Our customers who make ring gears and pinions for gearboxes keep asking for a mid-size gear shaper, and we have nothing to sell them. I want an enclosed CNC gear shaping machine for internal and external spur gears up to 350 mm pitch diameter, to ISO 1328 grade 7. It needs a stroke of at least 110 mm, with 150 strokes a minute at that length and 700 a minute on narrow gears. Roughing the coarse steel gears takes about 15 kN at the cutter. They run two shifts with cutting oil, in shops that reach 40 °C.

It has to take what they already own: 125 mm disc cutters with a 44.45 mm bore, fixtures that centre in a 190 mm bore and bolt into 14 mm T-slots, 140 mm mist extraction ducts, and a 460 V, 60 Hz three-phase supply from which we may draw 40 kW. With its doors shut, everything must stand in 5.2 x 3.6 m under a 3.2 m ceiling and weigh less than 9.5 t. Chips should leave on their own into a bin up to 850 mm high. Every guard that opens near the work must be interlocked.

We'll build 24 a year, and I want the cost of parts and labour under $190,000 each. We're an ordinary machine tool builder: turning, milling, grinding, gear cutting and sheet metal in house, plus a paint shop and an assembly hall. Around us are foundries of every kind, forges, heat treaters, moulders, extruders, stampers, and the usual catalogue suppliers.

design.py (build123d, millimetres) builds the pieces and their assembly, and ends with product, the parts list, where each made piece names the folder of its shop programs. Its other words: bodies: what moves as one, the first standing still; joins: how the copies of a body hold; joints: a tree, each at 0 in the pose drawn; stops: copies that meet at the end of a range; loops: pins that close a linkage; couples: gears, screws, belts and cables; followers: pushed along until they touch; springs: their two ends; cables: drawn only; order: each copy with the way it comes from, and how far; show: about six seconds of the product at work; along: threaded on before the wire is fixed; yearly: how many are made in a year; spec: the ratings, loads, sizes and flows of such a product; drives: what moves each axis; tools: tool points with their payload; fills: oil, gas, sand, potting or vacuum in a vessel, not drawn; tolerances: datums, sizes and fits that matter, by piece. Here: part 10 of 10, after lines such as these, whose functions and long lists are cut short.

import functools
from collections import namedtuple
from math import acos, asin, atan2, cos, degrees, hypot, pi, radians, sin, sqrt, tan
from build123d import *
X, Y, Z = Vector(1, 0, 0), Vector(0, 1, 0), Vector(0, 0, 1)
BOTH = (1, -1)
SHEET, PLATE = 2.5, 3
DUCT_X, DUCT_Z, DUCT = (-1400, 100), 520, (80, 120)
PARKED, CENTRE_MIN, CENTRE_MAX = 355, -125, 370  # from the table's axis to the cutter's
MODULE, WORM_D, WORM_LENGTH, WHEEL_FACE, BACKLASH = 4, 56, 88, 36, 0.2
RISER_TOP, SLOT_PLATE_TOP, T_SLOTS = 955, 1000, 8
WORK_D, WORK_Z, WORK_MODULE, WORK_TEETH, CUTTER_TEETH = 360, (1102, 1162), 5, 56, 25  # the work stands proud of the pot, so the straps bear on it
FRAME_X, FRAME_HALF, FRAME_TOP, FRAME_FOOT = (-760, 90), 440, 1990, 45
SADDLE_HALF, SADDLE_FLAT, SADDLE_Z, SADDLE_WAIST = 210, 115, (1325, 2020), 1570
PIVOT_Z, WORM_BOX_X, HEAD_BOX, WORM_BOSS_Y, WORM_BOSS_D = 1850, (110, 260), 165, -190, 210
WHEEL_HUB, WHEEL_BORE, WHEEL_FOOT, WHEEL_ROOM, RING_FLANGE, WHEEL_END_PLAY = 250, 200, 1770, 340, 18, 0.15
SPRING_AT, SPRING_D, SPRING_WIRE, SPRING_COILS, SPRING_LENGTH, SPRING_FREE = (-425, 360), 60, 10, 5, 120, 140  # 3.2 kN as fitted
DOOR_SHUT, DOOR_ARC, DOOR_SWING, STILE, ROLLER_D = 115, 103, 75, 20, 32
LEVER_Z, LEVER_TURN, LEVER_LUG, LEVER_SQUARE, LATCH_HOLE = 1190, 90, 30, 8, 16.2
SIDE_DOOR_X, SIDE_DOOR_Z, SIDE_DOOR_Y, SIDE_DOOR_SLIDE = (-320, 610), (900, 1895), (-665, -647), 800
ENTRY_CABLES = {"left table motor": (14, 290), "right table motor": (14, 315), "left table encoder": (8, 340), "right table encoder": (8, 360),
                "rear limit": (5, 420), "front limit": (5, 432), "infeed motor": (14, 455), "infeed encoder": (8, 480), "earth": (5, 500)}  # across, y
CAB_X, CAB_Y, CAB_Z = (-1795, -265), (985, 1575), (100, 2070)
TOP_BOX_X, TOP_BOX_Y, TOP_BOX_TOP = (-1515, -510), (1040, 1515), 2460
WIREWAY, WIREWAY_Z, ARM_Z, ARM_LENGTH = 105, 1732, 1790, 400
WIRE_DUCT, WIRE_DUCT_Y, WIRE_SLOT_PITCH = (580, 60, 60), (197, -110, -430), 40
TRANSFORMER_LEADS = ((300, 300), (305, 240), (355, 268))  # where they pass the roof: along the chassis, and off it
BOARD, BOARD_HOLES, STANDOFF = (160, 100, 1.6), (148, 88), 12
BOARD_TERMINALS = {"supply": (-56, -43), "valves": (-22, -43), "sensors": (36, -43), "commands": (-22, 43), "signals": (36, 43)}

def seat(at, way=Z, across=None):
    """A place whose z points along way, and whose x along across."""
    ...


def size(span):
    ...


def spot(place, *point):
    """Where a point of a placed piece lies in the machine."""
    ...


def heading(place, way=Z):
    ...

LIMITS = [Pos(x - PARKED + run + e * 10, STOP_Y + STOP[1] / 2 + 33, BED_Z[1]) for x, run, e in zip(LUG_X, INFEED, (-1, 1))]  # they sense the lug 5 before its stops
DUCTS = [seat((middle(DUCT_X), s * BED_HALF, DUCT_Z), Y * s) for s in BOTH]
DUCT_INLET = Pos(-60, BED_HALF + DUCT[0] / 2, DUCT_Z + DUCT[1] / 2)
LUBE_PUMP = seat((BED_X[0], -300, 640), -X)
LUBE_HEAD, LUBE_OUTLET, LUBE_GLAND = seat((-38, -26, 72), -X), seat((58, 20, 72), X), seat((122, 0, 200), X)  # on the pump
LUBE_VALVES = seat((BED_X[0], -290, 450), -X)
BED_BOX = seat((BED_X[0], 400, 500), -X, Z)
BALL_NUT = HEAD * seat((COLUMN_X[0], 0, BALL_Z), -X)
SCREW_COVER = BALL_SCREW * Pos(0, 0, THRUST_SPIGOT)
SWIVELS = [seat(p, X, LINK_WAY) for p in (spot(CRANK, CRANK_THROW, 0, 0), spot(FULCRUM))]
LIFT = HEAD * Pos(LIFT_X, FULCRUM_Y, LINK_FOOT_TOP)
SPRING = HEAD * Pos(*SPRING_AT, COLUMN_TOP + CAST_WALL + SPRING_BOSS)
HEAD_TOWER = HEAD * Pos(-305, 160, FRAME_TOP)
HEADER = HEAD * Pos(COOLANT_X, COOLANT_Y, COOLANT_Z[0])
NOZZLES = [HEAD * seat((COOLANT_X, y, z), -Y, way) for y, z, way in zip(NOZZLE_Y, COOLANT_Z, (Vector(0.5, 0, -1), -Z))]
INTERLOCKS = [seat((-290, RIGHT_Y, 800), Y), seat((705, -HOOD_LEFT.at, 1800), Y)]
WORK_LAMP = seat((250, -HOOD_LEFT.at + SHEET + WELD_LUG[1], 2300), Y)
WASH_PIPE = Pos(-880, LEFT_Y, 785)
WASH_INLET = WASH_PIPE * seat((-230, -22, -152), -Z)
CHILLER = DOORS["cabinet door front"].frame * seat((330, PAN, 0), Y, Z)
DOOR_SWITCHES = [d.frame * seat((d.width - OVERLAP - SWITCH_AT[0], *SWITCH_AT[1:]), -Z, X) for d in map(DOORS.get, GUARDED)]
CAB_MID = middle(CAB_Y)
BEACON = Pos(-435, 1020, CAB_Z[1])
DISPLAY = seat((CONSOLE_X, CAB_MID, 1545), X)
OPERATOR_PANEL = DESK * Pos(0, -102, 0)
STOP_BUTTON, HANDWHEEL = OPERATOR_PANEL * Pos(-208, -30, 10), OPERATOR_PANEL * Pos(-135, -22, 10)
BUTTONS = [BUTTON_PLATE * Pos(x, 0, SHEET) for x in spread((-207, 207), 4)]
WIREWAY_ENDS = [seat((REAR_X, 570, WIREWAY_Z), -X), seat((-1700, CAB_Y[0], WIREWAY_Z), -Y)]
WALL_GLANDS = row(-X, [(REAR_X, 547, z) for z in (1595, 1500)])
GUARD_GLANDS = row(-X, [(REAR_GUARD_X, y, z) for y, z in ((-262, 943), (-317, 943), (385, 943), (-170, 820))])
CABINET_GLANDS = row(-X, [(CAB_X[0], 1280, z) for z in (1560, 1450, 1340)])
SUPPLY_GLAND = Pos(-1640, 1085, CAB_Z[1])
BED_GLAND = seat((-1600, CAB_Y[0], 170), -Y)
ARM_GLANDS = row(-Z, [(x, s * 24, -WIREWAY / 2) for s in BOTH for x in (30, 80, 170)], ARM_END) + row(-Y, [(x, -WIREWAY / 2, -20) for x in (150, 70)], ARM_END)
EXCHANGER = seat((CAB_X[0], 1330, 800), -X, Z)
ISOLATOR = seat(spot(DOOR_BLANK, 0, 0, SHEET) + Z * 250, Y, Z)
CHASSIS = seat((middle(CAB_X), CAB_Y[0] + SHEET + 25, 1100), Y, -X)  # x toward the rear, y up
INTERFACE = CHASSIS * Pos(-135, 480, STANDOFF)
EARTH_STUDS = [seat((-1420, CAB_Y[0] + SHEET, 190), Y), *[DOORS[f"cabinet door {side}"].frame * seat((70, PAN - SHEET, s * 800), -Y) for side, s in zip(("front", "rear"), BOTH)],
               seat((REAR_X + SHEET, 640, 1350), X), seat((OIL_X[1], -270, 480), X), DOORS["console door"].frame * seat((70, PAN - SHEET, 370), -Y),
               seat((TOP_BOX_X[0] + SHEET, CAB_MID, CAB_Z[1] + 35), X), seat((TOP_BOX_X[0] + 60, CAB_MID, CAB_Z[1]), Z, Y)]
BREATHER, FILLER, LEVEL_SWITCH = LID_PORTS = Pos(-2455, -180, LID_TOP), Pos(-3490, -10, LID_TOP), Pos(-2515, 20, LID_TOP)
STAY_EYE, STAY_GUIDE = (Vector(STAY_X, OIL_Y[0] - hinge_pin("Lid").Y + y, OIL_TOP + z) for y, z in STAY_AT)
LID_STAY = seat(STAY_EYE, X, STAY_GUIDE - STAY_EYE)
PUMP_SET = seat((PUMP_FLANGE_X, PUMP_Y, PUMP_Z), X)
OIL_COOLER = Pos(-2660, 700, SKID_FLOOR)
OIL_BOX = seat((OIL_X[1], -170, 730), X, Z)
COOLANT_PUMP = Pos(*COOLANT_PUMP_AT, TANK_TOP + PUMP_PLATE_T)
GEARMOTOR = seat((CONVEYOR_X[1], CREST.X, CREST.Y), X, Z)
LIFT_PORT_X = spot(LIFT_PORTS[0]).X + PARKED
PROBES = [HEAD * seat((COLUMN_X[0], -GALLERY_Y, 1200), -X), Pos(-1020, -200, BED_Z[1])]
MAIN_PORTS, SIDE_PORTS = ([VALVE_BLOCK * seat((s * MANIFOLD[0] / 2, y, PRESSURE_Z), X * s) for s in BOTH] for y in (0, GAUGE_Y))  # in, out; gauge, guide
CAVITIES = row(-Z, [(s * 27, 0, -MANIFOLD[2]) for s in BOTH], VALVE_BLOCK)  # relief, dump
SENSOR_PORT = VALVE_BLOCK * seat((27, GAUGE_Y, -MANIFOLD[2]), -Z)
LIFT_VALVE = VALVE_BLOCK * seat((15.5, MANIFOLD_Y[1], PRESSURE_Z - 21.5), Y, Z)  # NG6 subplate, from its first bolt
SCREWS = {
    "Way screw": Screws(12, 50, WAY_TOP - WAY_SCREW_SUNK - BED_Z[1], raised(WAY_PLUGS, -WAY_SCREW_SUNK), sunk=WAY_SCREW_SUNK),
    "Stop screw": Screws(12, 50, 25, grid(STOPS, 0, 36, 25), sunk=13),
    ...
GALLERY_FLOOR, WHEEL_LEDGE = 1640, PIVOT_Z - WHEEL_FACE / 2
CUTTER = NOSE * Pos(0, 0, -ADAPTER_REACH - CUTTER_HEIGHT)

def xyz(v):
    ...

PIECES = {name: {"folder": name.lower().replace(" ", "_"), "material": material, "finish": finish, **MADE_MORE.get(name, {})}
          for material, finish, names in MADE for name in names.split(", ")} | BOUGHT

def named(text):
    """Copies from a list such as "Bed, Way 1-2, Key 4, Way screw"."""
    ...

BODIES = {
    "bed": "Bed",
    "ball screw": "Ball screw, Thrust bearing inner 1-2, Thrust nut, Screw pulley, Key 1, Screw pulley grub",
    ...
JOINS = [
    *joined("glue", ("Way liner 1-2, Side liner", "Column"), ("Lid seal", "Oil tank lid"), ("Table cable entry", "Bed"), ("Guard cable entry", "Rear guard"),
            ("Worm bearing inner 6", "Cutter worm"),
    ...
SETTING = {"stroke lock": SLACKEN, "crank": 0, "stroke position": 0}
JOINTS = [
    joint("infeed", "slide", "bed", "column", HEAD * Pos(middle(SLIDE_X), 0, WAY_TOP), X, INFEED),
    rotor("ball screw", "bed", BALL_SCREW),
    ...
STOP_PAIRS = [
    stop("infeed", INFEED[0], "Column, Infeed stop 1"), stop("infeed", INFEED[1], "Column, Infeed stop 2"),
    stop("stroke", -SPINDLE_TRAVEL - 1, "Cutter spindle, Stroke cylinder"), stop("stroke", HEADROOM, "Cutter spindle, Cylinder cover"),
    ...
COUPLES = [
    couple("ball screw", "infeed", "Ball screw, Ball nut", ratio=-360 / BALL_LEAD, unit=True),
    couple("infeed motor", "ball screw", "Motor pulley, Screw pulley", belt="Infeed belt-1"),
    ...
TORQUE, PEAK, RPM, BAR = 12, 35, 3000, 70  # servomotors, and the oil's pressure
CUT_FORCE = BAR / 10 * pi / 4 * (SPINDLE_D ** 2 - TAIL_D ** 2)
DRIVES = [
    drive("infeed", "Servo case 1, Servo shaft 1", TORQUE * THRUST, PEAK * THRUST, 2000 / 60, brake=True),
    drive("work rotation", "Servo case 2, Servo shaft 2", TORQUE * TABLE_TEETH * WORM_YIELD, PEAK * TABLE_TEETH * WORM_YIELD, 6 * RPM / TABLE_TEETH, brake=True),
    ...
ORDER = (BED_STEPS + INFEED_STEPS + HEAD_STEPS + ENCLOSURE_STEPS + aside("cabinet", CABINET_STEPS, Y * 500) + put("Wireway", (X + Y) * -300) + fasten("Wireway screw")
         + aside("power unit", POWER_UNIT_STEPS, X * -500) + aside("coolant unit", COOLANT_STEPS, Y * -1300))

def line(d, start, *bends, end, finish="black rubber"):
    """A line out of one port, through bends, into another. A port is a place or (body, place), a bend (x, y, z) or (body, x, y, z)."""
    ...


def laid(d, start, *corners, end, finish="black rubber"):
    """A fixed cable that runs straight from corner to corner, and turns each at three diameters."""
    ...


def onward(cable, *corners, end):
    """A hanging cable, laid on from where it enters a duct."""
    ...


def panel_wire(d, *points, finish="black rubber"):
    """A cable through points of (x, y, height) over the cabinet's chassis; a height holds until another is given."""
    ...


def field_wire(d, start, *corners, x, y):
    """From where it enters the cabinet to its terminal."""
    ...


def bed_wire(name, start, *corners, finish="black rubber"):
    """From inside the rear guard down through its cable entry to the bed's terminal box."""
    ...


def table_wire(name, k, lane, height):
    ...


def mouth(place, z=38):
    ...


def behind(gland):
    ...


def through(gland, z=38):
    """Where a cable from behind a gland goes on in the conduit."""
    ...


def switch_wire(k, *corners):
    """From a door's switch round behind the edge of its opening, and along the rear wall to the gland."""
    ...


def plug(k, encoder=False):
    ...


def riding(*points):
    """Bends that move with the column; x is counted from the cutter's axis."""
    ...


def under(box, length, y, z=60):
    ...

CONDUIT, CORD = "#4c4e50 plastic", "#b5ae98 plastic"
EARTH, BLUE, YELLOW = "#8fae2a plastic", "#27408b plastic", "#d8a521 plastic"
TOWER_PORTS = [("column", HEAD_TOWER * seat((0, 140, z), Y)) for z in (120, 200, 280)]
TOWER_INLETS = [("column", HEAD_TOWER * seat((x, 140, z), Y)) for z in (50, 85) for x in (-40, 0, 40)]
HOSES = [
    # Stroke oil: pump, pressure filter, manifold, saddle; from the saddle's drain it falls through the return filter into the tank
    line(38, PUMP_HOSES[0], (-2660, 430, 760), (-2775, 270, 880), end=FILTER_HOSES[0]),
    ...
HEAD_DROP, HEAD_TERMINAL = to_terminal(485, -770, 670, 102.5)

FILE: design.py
WIRES = [
    # By the wireway's arm and the power unit's terminal box
    *[line(28, mouth(g), (-1746, 660, spot(g).Z - 90), (spot(arm).X + 70, 850, spot(g).Z + 20), end=mouth(arm, 25), finish=CONDUIT)
      for g, arm in zip(WALL_GLANDS, ARM_GLANDS[6:])],
    *[line(26, mouth(g), (-1950 - 55 * k, 1200, spot(g).Z + 30), end=mouth(arm, 25), finish=CONDUIT) for k, (g, arm) in enumerate(zip(CABINET_GLANDS, ARM_GLANDS[2::-1]))],
    line(28, mouth(ARM_GLANDS[3], 25), (-2175, 1050, 1000), (-2500, 900, 700), (-3000, 850, 520), end=PUMP_SET * seat((80, 180, -140), X), finish=CONDUIT),
    line(26, mouth(ARM_GLANDS[4], 25), (-2110, 1050, 1000), (-2220, 900, 520), end=OIL_COOLER * seat((220, 0, 380), X), finish=CONDUIT),
    line(26, mouth(ARM_GLANDS[5], 25), (-2025, 1050, 1000), (-2090, 700, 420), (-2280, 60, 400), end=under(OIL_BOX, 350, 0), finish=CONDUIT),
    line(26, mouth(GUARD_GLANDS[0]), (-1671, -275, 915), (-1790, -275, 818), (-1899, -275, 668), (-2018, -260, 501), (-2200, -120, 420), end=under(OIL_BOX, 350, -90), finish=CONDUIT),
    line(6, ("oil tank lid", LEVEL_SWITCH * seat((57, 4, 62), X)), ("oil tank lid", -2378, -60, 1000), (-2375, -270, 975), end=OIL_BOX * seat((175, 120, 40), X)),
    laid(5, under(OIL_BOX, 350, 100, 30), end=EARTH_STUDS[4] * Pos(20, 0, 4), finish=EARTH),
    # By the bed's terminal box
    onward(line(14, COOLANT_PUMP * seat((35, 100, 270), X), (-780, -750, 330), (-640, -750, 235), (-493, -849, 228), (-312, -1022, 226), (-100, -1180, 226),
                (120, -1130, 226), (170, -900, 226), (180, -760, 232), (195, -665, 300), (200, -640, 470), end=DUCTS[1] * seat((size(DUCT_X) / 2, -20, 40), X), finish=CORD),
           (-1455, -610, 500), (-1430, -610, 190), (-1430, 420, 190), end=under(BED_BOX, 300, 20, 20)),
    onward(line(14, GEARMOTOR * seat((250, -80, 50), -X), (560, -1100, 1250), (560, -1138, 922), (545, -1028, 757), (545, -820, 420), (555, -660, 480), (415, -610, 570),
                end=DUCTS[1] * seat((size(DUCT_X) / 2, 20, 40), X)), (-1480, -610, 540), (-1450, -610, 170), (-1450, 450, 170), end=under(BED_BOX, 300, 50, 40)),
    line(12, under(BED_BOX, 300, -80), (-1620, 60, 250), (-1580, -160, 290), end=LUBE_VALVES * seat((65, 84, 114), Y), finish="#b8963c plastic"),
    line(8, BED_BOX * seat((100, -150, 90), -Y), (-1590, 60, 670), end=LUBE_PUMP * LUBE_GLAND),
    onward(line(12, INTERLOCKS[0] * seat((-50, 33, 28), Y), (-280, 735, 680), (-120, 660, 680), end=DUCT_INLET, finish=YELLOW),
           spot(DUCT_INLET, 0, 0, -80), (-1470, spot(DUCT_INLET).Y, spot(BED_BOX).Z), end=BED_BOX * Pos(0, 150, 60)),
    table_wire("left table motor", 3, 134, 822), table_wire("right table motor", 2, 152, 805), table_wire("left table encoder", 3, 134, 850), table_wire("right table encoder", 2, 152, 838),
    bed_wire("infeed motor", plug(1), (-1245, 190, 1140), (-1330, 290, 1140)),
    bed_wire("infeed encoder", plug(1, True), (-1193, 190, 1125), (-1300, 305, 1125)),
    *[bed_wire(name, at * Pos(-27, 0, 18), *corners, (-1385 - 8 * k, y, 763), (-1385 - 8 * k, y, 797 + k), (-1385 - 8 * k, ENTRY_CABLES[name][1], 797 + k))
      for k, (name, at, corners, y) in enumerate((("rear limit", LIMITS[0], [], 268), ("front limit", LIMITS[1], [(-820, 268, 763), (-900, 308, 763)], 308)))],
    bed_wire("earth", EARTH_STUDS[3] * Pos(20, 0, 4), (-1395, 690, 1350), (-1395, 690, 1050), (-1395, 500, 1050), finish=EARTH),
    line(6, under(BED_BOX, 300, -130, 20), end=SCREWS["Earth screw"].places[0] * seat((7, 0, 3), X), finish=EARTH),
    line(28, under(BED_BOX, 300, 110, 80), (-1560, 680, 170), end=mouth(BED_GLAND), finish=CONDUIT),
    # By the rear wall's glands
    laid(6, WORK_LAMP * Pos(-265, 0, 20), spot(WORK_LAMP, -330, 0, 20), (-160, -652, 2300), (-1200, -652, 2300), (-1200, -652, 1990), (-1380, -652, 1990), (-1380, 660, 1990), (-1380, 660, 1595), (-1360, 547, 1595), end=through(WALL_GLANDS[0])),
    laid(8, INTERLOCKS[1] * Pos(35, -33, 28), (740, -646.5, 1970), (-1380, -646.5, 1970), (-1380, 680, 1970), (-1380, 680, 1500), (-1360, 547, 1500), end=through(WALL_GLANDS[1])),
    switch_wire(0, (-350, -672, 1850), (-1200, -672, 1850), (-1300, -646.5, 1955), (-1390, -646.5, 1955)),
    switch_wire(1, (-1405, -19, 1870), (-1385, -19, 1900), (-1385, -19, 1950)),
    switch_wire(2, (-1380, -15, 1910), (-1380, -15, 1945)),
    switch_wire(3, spot(DOOR_SWITCHES[3], 36, 4.5, 150), (-1372, -19, 1960)),
    switch_wire(4, spot(DOOR_SWITCHES[4], 36, 4.5, -430), (-1367, -15, 1965)),
    switch_wire(5, (907, 285, 1860), (885, 285, 1900), (885, 285, 1962), (885, -640, 1962), (-1395, -640, 1962)),
    # By the head's terminal box
    *[line(d, ("column", plug(5, encoder)), ("column", -540, 505, 2230 + 70 * encoder), end=TOWER_PORTS[encoder]) for d, encoder in ((16, 0), (10, 1))],
    *[line(d, ("saddle", plug(4, encoder)), *riding((FRAME_X[0], 24 * encoder - 12, PIVOT_Z), (-840, 24 * encoder - 60, 1980), (-560, -90, 2110 + 80 * encoder)),
           end=("column", HEAD_TOWER * seat((0, -140, 120 + 80 * encoder), -Y))) for d, encoder in ((16, 0), (10, 1))],
    *[line(6, ("column", mouth(port, 62)), *riding((-540, 456 + 8 * k, 1410), (-450 + 8 * k, 452, 1470), (-435 + 8 * k, 452, 1600), (-430 + 8 * k, 452, 1990)), end=TOWER_INLETS[k])
      for k, port in enumerate([CAVITIES[1], SENSOR_PORT])],
    *[line(6, ("column", LIFT_VALVE * seat((20.25 + s * 58, -1.5, 60), Y)), *riding((-540, 640, 1700), (-470 + 8 * k, 470, 1850), (-430 + 8 * k, 452, 1990)), end=TOWER_INLETS[k])
      for k, s in enumerate(BOTH, 3)],
    line(5, ("column", LIFT * seat((0, -20, 28), -Y)), *riding((LIFT_PORT_X, -390, 2042), (-15, -470, 2042), (-200, -490, 2042), (-340, -380, 2042)),
         end=("column", HEAD_TOWER * seat((0, -140, 50), -Y))),

    line(5, ("column", mouth(PROBES[0], 40)), *riding((-960, -390, 1330), (-800, -340, 1480), (-785, -330, 1750), (-785, -300, 1960), (-720, -200, 2030), (-480, 330, 2030)), end=TOWER_INLETS[5]),
    onward(line(5, mouth(PROBES[1], 40) * seat((-6, 0, -6), -X), (-1150, -215, 750), (-1350, -240, 780), end=behind(GUARD_GLANDS[0])),
           end=through(GUARD_GLANDS[0])),
    onward(line(26, ("column", HEAD_TOWER * seat((-66, 0, 300), -X)), ("column", -1000, 40, 2240), (-1260, -130, 2040), (-1330, 120, 1800), (-1310, 450, 1740),
                end=WIREWAY_ENDS[0] * Rot(180, 0, 0), finish=CONDUIT),
           spot(WIREWAY_ENDS[0], 0, 0, 150), *[spot(WIREWAY_ENDS[1], 0, 0, z) for z in (110, -130)], *HEAD_DROP, end=HEAD_TERMINAL),
]
ROWS = WIRE_DUCT_Y
BOARD_WIRES = {name: tuple(spot(CHASSIS.inverse() * INTERFACE, *at, BOARD[2] + 3.5)) for name, at in BOARD_TERMINALS.items()}
(PRIMARY_X, PRIMARY_OFF), (SECONDARY_X, SECONDARY_OFF), (CONTROL_X, CONTROL_OFF) = TRANSFORMER_LEADS
ISOLATOR_LUGS = [("cabinet door rear", ISOLATOR * seat((s * 30, 0, 0), -Z)) for s in BOTH]
CABINET_WIRES = [
    # Supply, main switch, main breaker, transformer, main contactor, amplifiers
    line(20, behind(SUPPLY_GLAND), (-1680, 1330, 1900), (-1700, 1480, 1500), (-1620, 1480, 1280), ("cabinet door rear", -1490, 1470, 1365), end=ISOLATOR_LUGS[0]),
    line(20, ISOLATOR_LUGS[1], ("cabinet door rear", -1490, 1470, 1260), (-1660, 1450, 1140), (-1600, 1340, 1250), (-1310, 1290, 1340), end=CHASSIS * seat((210, 130, 80), Y)),
    panel_wire(20, (190, -30, 80), (190, -100), (190, -100, 330), (190, 780), (PRIMARY_X, 880, PRIMARY_OFF), (PRIMARY_X, 1075), (192.5, 1075)),
    panel_wire(20, (192.5, 1130, SECONDARY_OFF), (SECONDARY_X, 1130), (SECONDARY_X, 830), (-600, 830), (-600, 300, 100), (-600, 112.5)),
    panel_wire(8, (192.5, 1180, CONTROL_OFF), (CONTROL_X, 1180), (CONTROL_X, 860), (625, 860), (625, 140, 66), (535, 140), (535, 92.5)),
    panel_wire(20, (-583, -12.5, 100), (-583, -90), (-20, -90), (-20, 215), (110, 215), (110, 290)),
    *[panel_wire(8, (x + 25, 670, 220), (x + 25, 705), (x + 85, 705), (x + 85, 670)) for x in range(120, 560, 110)],
    *[panel_wire(d, (x + side, 290, 200), (x + side, -600), (x + side, -600, 60 if x < 300 else 48)) for x in range(120, 670, 110) for d, side in ((14, 10), (8, 30))],
    # In the ducts: motor starters, 24 V, the safety chain, inputs and outputs, the servo bus
    panel_wire(8, (280, 2.5, 48), (280, ROWS[1]), (-360, ROWS[1]), (-360, 10)),
    panel_wire(8, (-280, 90, 38), (-280, ROWS[0]), (40, ROWS[0]), (40, ROWS[2]), (160, ROWS[2]), (160, -565)),
    panel_wire(6, (480, 7.5, 14), (480, ROWS[1]), (200, ROWS[1]), (200, -187.5)),
    *[panel_wire(6, *points, finish=BLUE) for points in (
        [(160, -312.5, 14), (160, ROWS[2]), (-200, ROWS[2]), (-200, -305)],
        [(160, -187.5, 22), (160, ROWS[1]), (-40, ROWS[1]), (-40, ROWS[0] - 12), (-280, ROWS[0] - 12), (-280, 290)],
        [(280, -200, 30), (280, ROWS[1]), (-440, ROWS[1]), (-440, -12.5)],
        [(-480, 290, 30), (-480, ROWS[0]), (-120, ROWS[0]), (-120, ROWS[1] - 12, 38), (-240, ROWS[1] - 12), (-240, -195)],
        [(-320, 670, 14), (-320, 740), (120, 740), (120, 670)],
        [(-400, -305, 30), (-400, -575)],
        [(400, -290, 30), (400, -575)],
        [BOARD_WIRES["supply"], (BOARD_WIRES["supply"][0], 380), (-230, 380)],
        *[[BOARD_WIRES[name], (BOARD_WIRES[name][0], y), (-230, y)] for name, y in (("commands", 570), ("signals", 590))],
        *[[BOARD_WIRES[name], (BOARD_WIRES[name][0], y), (x, y - 60, 68), (x, down), (end, down, 30), (end, -575)]
          for name, y, x, down, end in (("valves", 360, -70, -510, -280), ("sensors", 360, -50, -530, -200))])],
    # Console, beacon, coolers
    *[line(d, start, (-330, y, z), end=CHASSIS * Pos(*end), finish=BLUE) for d, start, y, z, end in (
        (10, DISPLAY * seat((100, 0, -190), -Z), 1400, 1560, (-480, 480, 270)), (10, OPERATOR_PANEL * seat((60, 0, -60), -Z), 1330, 1200, (-560, -250, 70)),
        (6, STOP_BUTTON * seat((0, 0, -70), -Z), 1250, 1180, (280, -250, 120)))],
    *[line(4, at * seat((0, 0, -45), -Z), tuple(spot(at, 0, 50, -100)), end=at * seat((0, 95, -60 - SHEET), -Z), finish=BLUE) for at in BUTTONS],
    laid(6, BEACON * Pos(0, 0, -24), spot(BEACON, 0, 0, -70), *[spot(CHASSIS, -645, y, 30) for y in (830, -250)], end=CHASSIS * Pos(-620, -250, 30), finish=BLUE),
    line(8, ("cabinet door front", CHILLER * seat((-300, 0, 0), -Z)), ("cabinet door front", -520, 1520, 650), (-350, 1480, 420), (-420, 1150, 360), end=CHASSIS * seat((-590, -635, 30), -Y)),
    line(8, EXCHANGER * seat((-200, 0, 0), -Z), (-1640, 1250, 520), end=CHASSIS * Pos(540, -600, 48)),
    # From the glands and the wireway's arm to the terminals
    *[field_wire(d, through(g), spot(g, 0, 0, -65 - 22 * (2 - k)), x=x, y=-690 - 22 * k) for k, (g, d, x) in enumerate(zip(CABINET_GLANDS, (16, 10, 10), (440, 380, 340)))],
    *[line(d, a * seat((0, 0, -2), -Z), tuple((spot(a) + spot(b)) / 2 + Z * (45 + 16 * k)), end=b * seat((0, 0, -2), -Z))
      for k, (d, a, b) in enumerate(zip((16, 10, 10), ARM_GLANDS[2::-1], ARM_GLANDS[3:]))],
    *[field_wire(d, through(g, 25), spot(g, 0, 0, -45 - 15 * k), (-2000, spot(g).Y + 45 + 15 * k, ARM_Z), (-1750, spot(g).Y + 45 + 15 * k, ARM_Z), x=-170 - 60 * k, y=-800 - 12 * k)
      for k, (d, g) in enumerate(zip((6, 12), ARM_GLANDS[6:]))],
    laid(20, through(BED_GLAND), spot(BED_GLAND, 0, 0, -110), end=CHASSIS * Pos(570, -625, 30)),
    # Earth: from the bar to the cabinet, and from there to its three doors and the transformer's box
    line(6, CHASSIS * seat((270, -635, 30), -Y), (-1290, 1080, 300), end=EARTH_STUDS[0] * seat((20, 0, 4), X), finish=EARTH),
    *[line(5, EARTH_STUDS[0] * seat((20, 0, 4), X), (-1330, 1100, 165), *bends, end=(f"cabinet door {side}", stud * Pos(20, 0, 4)), finish=EARTH)
      for side, stud, bends in zip(("front", "rear"), EARTH_STUDS[1:], ([(-1050, 1200, 150), (-750, 1290, 150), (-480, 1420, 180)], [(-1620, 1420, 180)]))],
    line(5, EARTH_STUDS[0] * seat((20, 0, 4), X), (-1250, 1030, 150), (-560, 1040, 125), (-450, 1190, 125), (-340, 1190, 170), end=("console door", EARTH_STUDS[5] * Pos(20, 0, 4)), finish=EARTH),
    line(5, EARTH_STUDS[7] * seat((20, 0, 4), X), (TOP_BOX_X[0] + 35, CAB_MID + 90, CAB_Z[1] + 22), end=EARTH_STUDS[6] * seat((20, 0, 4), X), finish=EARTH),
]

# ================================================================ Product
CUT_AT = PARKED + WORK_MODULE * (WORK_TEETH - CUTTER_TEETH) / 2
ROLL = 8  # degrees of the work for each stroke
SET_TURNS, LOWERED = 10, 6  # a stroke of 90, set down until it starts 7 above the work


def cutting(strokes, lowered):
    return {"crank": 360 * strokes, "stroke position": lowered, "work rotation": ROLL * strokes, "cutter rotation": ROLL * strokes * WORK_TEETH / CUTTER_TEETH}


product = {
    "name": "CNC gear shaping machine",
    "yearly": 24,
    "pieces": PIECES,
    "bodies": {name: named(copies) for name, copies in BODIES.items()},
    "joins": JOINS,
    "joints": JOINTS,
    "stops": STOP_PAIRS,
    # The swivels' pins float along their bores as the saddle backs off.
    "loops": [{"between": pair, "at": xyz(spot(at)), "type": "slot", "along": xyz(X)}
              for pair, at in zip((["crank slide", "crank swivel"], ["fulcrum", "fulcrum swivel"]), SWIVELS)]
    + [{"between": ["lid stay", "bed"], "at": xyz(STAY_GUIDE), "type": "slot", "along": xyz(heading(LID_STAY, X))}],
    "couples": COUPLES,
    "followers": [{"joint": "back off", "between": named("Cam follower, Back off cam"), "toward": 1},
                  {"joint": "stroke", "between": named("Cutter spindle, Spool ring"), "toward": -1}],
    "springs": [{"copy": "Back off spring-1", "from": ["column", xyz(spot(SPRING))], "to": ["saddle", xyz(spot(SPRING, 0, 0, SPRING_LENGTH))]},
                {"copy": "Screw cover-1", "from": ["bed", xyz(spot(SCREW_COVER))], "to": ["column", xyz(spot(BALL_NUT))]}],
    # Each cable holds all the cores of its load, with the earth. Supply: 460 V, three phases, 60 Hz, 50 A, through the roof's gland to the main switch and the breakers.
    # 460 V by contactors: oil pump 25 A and cooler fan 0.6 A (conduits from the wireway's arm), coolant pump 1.6 A and conveyor 1 A (bed's terminal box and left duct), chiller 2 A.
    # 400 V from the transformer by the main contactor: five servo amplifiers, 20 A each. Motor, brake and encoder cables of the infeed and both table worms go by the bed's
    #   terminal box, those of the cutter and the crank by the wireway and the head's terminal box, whose conduit hangs in a loop for the column's travel.
    # 115 V: lubrication pump 0.8 A, heat exchanger 0.9 A. 24 V, 20 A: control, console, brakes, beacon, lamp (rear wall's gland), lubrication valves (bed's box).
    # The interface board switches the dump valve, 0.8 A, and both coils of the lift valve, 1.3 A, and passes the pressure transducer and both temperature probes to the analogue inputs.
    # Inputs: the transducer's switch (head's box), both limit switches of the infeed (bed's box), level switch (power unit's box, which also takes the bed's probe).
    # The emergency stop, the guard locks of the work door (bed's box) and the side door, and the switches of the six hinged doors (rear wall's gland) go to the safety relays,
    #   which drop the main contactor, the oil pump and the dump valve.
    "cables": HOSES + WIRES + CABINET_WIRES,
    "drives": DRIVES,
    "tools": [{"on": "Slot plate-1", "at": [0, 0, SLOT_PLATE_TOP], "payload_kg": 450}, {"on": "Cutter adapter-1", "at": xyz(spot(CUTTER)), "payload_kg": 10}],
    "fills": [{"in": "Oil tank-1", "of": "mineral oil", "litres": 300}, {"in": "Coolant tank-1", "of": "mineral oil", "litres": 150},
              {"in": "Table housing-1", "of": "mineral oil", "litres": 8}],
    "tolerances": {
        "together": [["Column", "Head frame"], ["Bed", "Table housing"], ["Bed", "Infeed bracket"]],  # the dowels' holes are finished through both once they are aligned
        # These faces set the cutter wheel's end play
        "Saddle": {"datums": [[0, 180, SADDLE_Z[1]]], "features": [{"at": [0, 140, WHEEL_LEDGE], "place": 0.03}]},
        "Cutter wheel": {"datums": [[0, 140, WHEEL_LEDGE]], "features": [{"at": [0, 140, WHEEL_LEDGE + WHEEL_FACE], "place": 0.03}]},
        "Wheel ring": {"datums": [[0, 180, SADDLE_Z[1]]], "features": [{"at": [0, 140, WHEEL_LEDGE + WHEEL_FACE + WHEEL_END_PLAY], "place": 0.025}]},
    },
    "order": ORDER,
    "show": [
        {"move": {"side door lever": LEVER_TURN, **SETTING}, "seconds": 0.3},
        {"move": {"side door": -SIDE_DOOR_SLIDE, "infeed": CUT_AT - 2.25 * WORK_MODULE}, "seconds": 1.2},
        {"move": {"stroke screw": 360 * SET_TURNS, **SETTING}, "seconds": 0.4},
        {"move": {"stroke lock": 0}, "seconds": 0.2},
        {"move": cutting(0, LOWERED), "seconds": 0.3},
        {"move": {**cutting(3, LOWERED), "infeed": CUT_AT}, "seconds": 2.6, "steady": True},
        {"move": {"side door": 0, "work door": DOOR_SWING}, "seconds": 0.7},
        {"move": {"side door lever": 0, "work door lever": -LEVER_TURN}, "seconds": 0.3},
        {"move": {**cutting(5, LOWERED), "oil pump": 1440, "coolant pump": 2880, "conveyor head": 180}, "seconds": 1, "steady": True},
        {"move": {**cutting(5, 0), "work door lever": 0}, "seconds": 0.3},
        {"move": {"work rotation": 0, "work door": 0}, "seconds": 0.5},
        {"move": {"infeed": 0}, "seconds": 0.7},
    ],
    "spec": {
        "grams": 8400000,
        "size": [4650, 3190, 2905],
        "volts": 460,
        "watts": 35000,
        "mates": [["Slot plate-1", "T-slot 14"], ["Link bracket-1", "housing seat 7206"], ["Saddle-1", "G1 port"], ["Manifold-1", "G1 port"],
                  ["Manifold-1", "NG6 subplate"], ["Manifold-1", "cavity 08"], ["Motor lantern-1", "servo 130 input"], ["Button plate-1", "22 hole"]],
        "flows": [{"of": "oil", "bar": bar, "in": xyz(a), "out": xyz(b), "bore": d} for bar, a, b, d in (
            (2, spot(HEADER, -635, 0, 0), spot(NOZZLES[0], 0, 0, 10), 8), (2, spot(HEADER, -635, 0, 0), spot(NOZZLES[1], 0, 0, 10), 8),
            (2, spot(WASH_INLET, 0, 0, -5), spot(WASH_PIPE, 1475, -22, 0), 20), (BAR, *[spot(p, 0, 0, 30) for p in MAIN_PORTS], 20))],
        "work": [{"drive": "crank", "by": "motor", "out": "spool", "travel": 125}],
        "loads": [{"on": "Cutter adapter-1", "newtons": round(CUT_FORCE), "way": [0, 0, 1]}, {"on": "Fixture pot-1", "newtons": round(CUT_FORCE), "way": [0, 0, -1]},
                  {"in": "Stroke cylinder-1", "bar": BAR}],
    },
}
